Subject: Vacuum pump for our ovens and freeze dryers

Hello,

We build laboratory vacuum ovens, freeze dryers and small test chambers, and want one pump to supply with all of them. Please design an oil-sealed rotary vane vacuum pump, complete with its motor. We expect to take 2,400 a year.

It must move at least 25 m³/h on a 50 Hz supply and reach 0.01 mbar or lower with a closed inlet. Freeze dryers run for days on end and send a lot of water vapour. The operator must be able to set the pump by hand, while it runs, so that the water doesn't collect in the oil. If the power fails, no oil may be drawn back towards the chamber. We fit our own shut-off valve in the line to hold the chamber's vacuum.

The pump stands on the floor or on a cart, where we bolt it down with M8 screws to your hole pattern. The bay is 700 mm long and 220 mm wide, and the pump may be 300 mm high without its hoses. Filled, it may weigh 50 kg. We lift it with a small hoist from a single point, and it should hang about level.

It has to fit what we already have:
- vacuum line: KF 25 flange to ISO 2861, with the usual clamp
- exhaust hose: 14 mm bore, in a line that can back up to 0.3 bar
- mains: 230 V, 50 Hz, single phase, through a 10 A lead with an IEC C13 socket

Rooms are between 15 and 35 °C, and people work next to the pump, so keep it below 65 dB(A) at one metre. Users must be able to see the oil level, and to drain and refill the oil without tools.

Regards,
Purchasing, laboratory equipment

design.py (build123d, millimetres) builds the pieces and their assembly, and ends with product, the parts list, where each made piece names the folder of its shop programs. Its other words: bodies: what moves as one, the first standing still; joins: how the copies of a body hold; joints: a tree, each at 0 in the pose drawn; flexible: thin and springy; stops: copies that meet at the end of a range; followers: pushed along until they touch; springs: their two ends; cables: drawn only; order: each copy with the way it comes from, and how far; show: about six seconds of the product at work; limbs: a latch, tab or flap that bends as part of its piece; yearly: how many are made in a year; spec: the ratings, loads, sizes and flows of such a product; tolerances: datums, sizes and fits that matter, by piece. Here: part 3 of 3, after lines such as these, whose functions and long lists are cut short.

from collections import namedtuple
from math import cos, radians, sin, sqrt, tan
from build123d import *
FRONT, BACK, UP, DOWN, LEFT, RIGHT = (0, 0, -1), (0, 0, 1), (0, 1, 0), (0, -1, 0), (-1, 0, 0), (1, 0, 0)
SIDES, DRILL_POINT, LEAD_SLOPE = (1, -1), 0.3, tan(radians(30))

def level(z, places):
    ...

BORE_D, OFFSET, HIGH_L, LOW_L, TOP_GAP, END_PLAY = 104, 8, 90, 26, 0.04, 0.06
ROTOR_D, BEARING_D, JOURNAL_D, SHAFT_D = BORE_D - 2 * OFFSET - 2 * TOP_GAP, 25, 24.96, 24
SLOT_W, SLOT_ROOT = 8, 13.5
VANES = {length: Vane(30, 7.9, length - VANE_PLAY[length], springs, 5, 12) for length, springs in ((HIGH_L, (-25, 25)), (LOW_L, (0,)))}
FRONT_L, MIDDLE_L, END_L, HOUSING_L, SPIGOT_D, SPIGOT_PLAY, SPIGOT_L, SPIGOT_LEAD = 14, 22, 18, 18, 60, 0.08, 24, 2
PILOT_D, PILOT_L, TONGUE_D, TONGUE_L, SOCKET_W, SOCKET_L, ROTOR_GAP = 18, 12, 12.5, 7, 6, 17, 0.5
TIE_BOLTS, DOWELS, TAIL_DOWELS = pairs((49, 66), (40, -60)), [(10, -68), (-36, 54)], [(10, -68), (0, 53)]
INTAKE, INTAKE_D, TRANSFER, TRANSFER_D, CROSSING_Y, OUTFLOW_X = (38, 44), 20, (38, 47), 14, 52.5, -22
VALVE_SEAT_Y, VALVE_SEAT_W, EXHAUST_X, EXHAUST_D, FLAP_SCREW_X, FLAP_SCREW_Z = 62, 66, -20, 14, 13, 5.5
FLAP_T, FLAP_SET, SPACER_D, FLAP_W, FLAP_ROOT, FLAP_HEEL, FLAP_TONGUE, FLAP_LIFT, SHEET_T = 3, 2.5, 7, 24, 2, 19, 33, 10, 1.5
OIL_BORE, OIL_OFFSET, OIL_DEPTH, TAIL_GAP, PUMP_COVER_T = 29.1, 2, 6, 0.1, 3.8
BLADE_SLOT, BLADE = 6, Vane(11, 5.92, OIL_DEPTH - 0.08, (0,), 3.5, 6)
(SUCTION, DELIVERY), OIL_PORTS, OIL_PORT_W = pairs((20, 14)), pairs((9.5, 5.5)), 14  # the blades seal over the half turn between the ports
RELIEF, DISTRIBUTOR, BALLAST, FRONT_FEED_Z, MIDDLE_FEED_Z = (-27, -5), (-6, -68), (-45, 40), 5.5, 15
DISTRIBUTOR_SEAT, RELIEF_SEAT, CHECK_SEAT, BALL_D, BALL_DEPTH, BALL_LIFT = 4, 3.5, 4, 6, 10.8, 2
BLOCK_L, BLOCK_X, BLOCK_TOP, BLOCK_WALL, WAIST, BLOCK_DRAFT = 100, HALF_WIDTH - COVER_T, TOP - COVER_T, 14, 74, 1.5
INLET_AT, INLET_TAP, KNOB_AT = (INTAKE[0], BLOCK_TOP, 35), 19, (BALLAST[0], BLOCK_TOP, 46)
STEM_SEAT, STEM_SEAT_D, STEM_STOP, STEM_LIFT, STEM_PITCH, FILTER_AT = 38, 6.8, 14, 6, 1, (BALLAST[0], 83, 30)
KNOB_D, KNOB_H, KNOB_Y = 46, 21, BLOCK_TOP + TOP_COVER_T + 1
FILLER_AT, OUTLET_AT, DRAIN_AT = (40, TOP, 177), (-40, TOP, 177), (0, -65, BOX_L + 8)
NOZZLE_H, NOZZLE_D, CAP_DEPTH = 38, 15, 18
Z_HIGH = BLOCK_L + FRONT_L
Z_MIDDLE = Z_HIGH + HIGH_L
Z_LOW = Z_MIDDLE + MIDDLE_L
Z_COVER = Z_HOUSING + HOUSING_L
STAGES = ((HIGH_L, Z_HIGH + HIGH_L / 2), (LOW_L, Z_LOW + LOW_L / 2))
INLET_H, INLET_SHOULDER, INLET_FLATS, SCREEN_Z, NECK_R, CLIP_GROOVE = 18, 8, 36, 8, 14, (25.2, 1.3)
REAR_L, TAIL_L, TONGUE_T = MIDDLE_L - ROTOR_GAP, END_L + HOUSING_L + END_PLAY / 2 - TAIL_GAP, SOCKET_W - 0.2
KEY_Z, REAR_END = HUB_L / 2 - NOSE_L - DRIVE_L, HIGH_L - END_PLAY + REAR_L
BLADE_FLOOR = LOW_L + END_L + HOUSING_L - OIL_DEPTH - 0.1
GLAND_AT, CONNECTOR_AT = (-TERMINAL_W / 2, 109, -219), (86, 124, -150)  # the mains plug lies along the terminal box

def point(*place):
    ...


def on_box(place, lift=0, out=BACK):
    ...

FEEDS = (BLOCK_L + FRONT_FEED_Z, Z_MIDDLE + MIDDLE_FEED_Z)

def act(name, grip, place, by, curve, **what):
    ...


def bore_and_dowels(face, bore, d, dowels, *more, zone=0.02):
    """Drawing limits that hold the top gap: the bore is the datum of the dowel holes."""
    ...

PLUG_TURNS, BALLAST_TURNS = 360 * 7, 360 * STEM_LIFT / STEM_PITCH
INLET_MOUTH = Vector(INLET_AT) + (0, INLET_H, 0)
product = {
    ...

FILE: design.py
    "tolerances": {
        "Front plate": bore_and_dowels([20, -40, FRONT_L], [0, 0, 10], BEARING_D, level(FRONT_L / 2, DOWELS)),
        "Middle plate": bore_and_dowels([20, -40, 0], [0, 0, 5], BEARING_D, level(MIDDLE_L / 2, DOWELS), {"at": [20, -40, MIDDLE_L], "place": 0.01}),
        "End plate": {"general": "ISO 2768-mK", "datums": [[20, -30, 0]], "features": [{"at": [20, -30, END_L], "place": 0.01}]},
        "Oil pump housing": bore_and_dowels([20, -30, 0], [0, 0, 5], BEARING_D, level(HOUSING_L / 2, TAIL_DOWELS), {"at": [0, -30, HOUSING_L], "place": 0.01},
                                            {"at": [0, -OIL_OFFSET, HOUSING_L - 1], "d": OIL_BORE, "size": "H7", "position": 0.02}, {"at": [0, -15, HOUSING_L - OIL_DEPTH], "place": 0.02}),
        **{f"{stage} vacuum stator": bore_and_dowels([24, -63, length], [0, -OFFSET, length / 2], BORE_D, level(3, DOWELS) + level(length - 3, rear), {"at": [24, -63, 0], "place": 0.008}, zone=0.025)
           for stage, length, rear in (("High", HIGH_L, DOWELS), ("Low", LOW_L, TAIL_DOWELS))},
        **{f"{stage} vacuum rotor": {"general": "ISO 2768-mK", "datums": [[0, 30, 0]], "features": [
            {"at": [0, 30, length - END_PLAY], "place": 0.008}, {"at": [0, ROTOR_D / 2, length / 2], "size": "h6"}, {"at": [0, JOURNAL_D / 2, length + 10], "size": "h6", "ra": 0.4},
            *[{"at": [30, s * SLOT_W / 2, length / 2], "place": 0.02} for s in SIDES], *more]} for stage, length, more in (
            ("High", HIGH_L, [{"at": [0, JOURNAL_D / 2, -5], "size": "h6", "ra": 0.4}, {"at": [0, PILOT_D / 2, REAR_END - 5], "size": "H6"}]),
            ("Low", LOW_L, [{"at": [0, PILOT_D / 2, -5], "size": "h5"}, {"at": [0, 8, LOW_L - END_PLAY + TAIL_L], "place": 0.02},
                            *[{"at": [0, s * BLADE_SLOT / 2, BLADE_FLOOR + 3], "place": 0.02} for s in SIDES]]))},
        **{name: {"general": "ISO 2768-mK", "datums": [[v.height / 2, 0, -v.length / 2], [v.height / 2, -v.thickness / 2, 1]],
                  "features": [{"at": [v.height / 2, 0, v.length / 2], "place": 0.03}, {"at": [v.height / 2, v.thickness / 2, 1], "place": 0.03}]}
           for name, v in (("High vacuum vane", VANES[HIGH_L]), ("Low vacuum vane", VANES[LOW_L]), ("Oil blade", BLADE))},
    },
    "spec": {
        "size": [620, 190, 287], "grams": 44000, "volts": 230, "watts": 1100, "rpm": 1440, "range_c": [12, 80],  # from a cold start to hot oil
        "mates": [["Inlet flange-1", "KF 25"], ["Oil box-1", "G3/4"]],
        # only pumped vapour touches these, never a liquid sample, and the iron and steel among them run under oil
        "wetted": [f"{name}-1" for name in ("Inlet flange", "Inlet screen", "Centre block", "Front plate", "High vacuum stator", "High vacuum rotor", "High vacuum vane", "Middle plate",
                                            "Low vacuum stator", "Low vacuum rotor", "Low vacuum vane", "End plate", "Flap", "Baffle", "Oil box", "Outlet nozzle")],
        "meets": ["water"],
        "loads": [{"joint": "rotor", "newton_metres": 7.3}, {"in": "Oil box-1", "bar": 0.5}],
        "flows": [
            {"of": "air", "bar": 1, "in": point(INLET_AT[0], BLOCK_TOP + INLET_H - 4, INLET_AT[2]), "out": point(INTAKE[0] + 4, 30, Z_HIGH + 15), "open": {"inlet cap": 15}},
            {"of": "air", "bar": 1, "in": point(OUTFLOW_X, 46, Z_MIDDLE - 7), "out": point(TRANSFER[0], 36, Z_LOW + 6), "bore": 8},
            *[{"of": "oil", "bar": 2.4, "in": point(*DELIVERY, Z_COVER - 2), "out": point(DISTRIBUTOR[0], -30, z), "open": {"distributor": BALL_LIFT}} for z in FEEDS],
            {"of": "air", "bar": 0.5, "in": point(EXHAUST_X, VALVE_SEAT_Y - 5, STAGES[1][1]), "out": point(*on_box(OUTLET_AT, 10, UP)), "open": {"exhaust flap": FLAP_LIFT, "cap": CAP_DEPTH + 6}},
            {"of": "air", "bar": 1, "in": point(*FILTER_AT[:2], FILTER_AT[2] + 8), "out": point(*BALLAST, BLOCK_L - 5), "open": {"ballast": BALLAST_TURNS}, "shut": {"ballast": 0}},
        ],
        "acts": [
            act("unscrew filler plug", "Filler plug-1", on_box(FILLER_AT, 9, UP), [["Port O-ring-1", "Oil box-1"]], [[0, 700], [80, 40], [PLUG_TURNS, 20]], joint="filler"),
            act("screw in filler plug", "Filler plug-1", on_box(FILLER_AT, 9, UP), [["Port O-ring-1", "Oil box-1"]], [[PLUG_TURNS, 20], [80, 40], [0, 1200]], joint="filler"),
            act("push cap off", "Outlet cap-1", on_box(OUTLET_AT, NOZZLE_H - 8, UP), [["Outlet cap-1", "Outlet nozzle-1"]], [[0, 0], [0.5, 5], [4, 0.5], [CAP_DEPTH + 6, 0.02]], joint="cap"),
            act("push cap off the inlet", "Inlet cap-1", INLET_MOUTH - (0, 2, 0), [["Inlet cap-1", "Inlet flange-1"]], [[0, 0], [0.4, 5.5], [3.4, 3], [4, 0.5], [15, 0.02]], joint="inlet cap"),
            act("hose on barb", "Outlet nozzle-1", on_box(OUTLET_AT, NOZZLE_H - 8, UP), ["hose of 14 bore, stretched over the taper"], [[0, 0], [3, 20], [25, 50]], mate="exhaust hose"),
            act("fitting nut of the inlet clamp", "Inlet flange-1", INLET_MOUTH, ["O-ring of the centring ring"], [[0, 20], [720, 60], [1080, 500]], mate="KF 25 clamp"),
            act("plug in mains lead", "Motor mains inlet-1", CONNECTOR_AT, ["contact springs of the lead's socket"], [[0, 0], [3, 5], [7, 35], [17, 30]], mate="IEC C13 lead"),
            act("open gas ballast", "Ballast knob-1", (KNOB_AT[0], KNOB_Y + KNOB_H / 2, KNOB_AT[2]), [["Stem O-ring-1", "Centre block-1"], ["Ballast stem-1", "Seat O-ring-1"]], [[0, 300], [140, 80], [BALLAST_TURNS, 80]], joint="ballast"),
            act("shut gas ballast", "Ballast knob-1", (KNOB_AT[0], KNOB_Y + KNOB_H / 2, KNOB_AT[2]), [["Stem O-ring-1", "Centre block-1"], ["Ballast stem-1", "Seat O-ring-1"]], [[BALLAST_TURNS, 80], [140, 80], [0, 400]], joint="ballast"),
            act("unscrew drain plug", "Drain plug-1", on_box(DRAIN_AT, 9), [["Port O-ring-2", "Oil box-1"]], [[0, 700], [80, 40], [PLUG_TURNS, 20]], joint="drain"),
        ],
    },
}
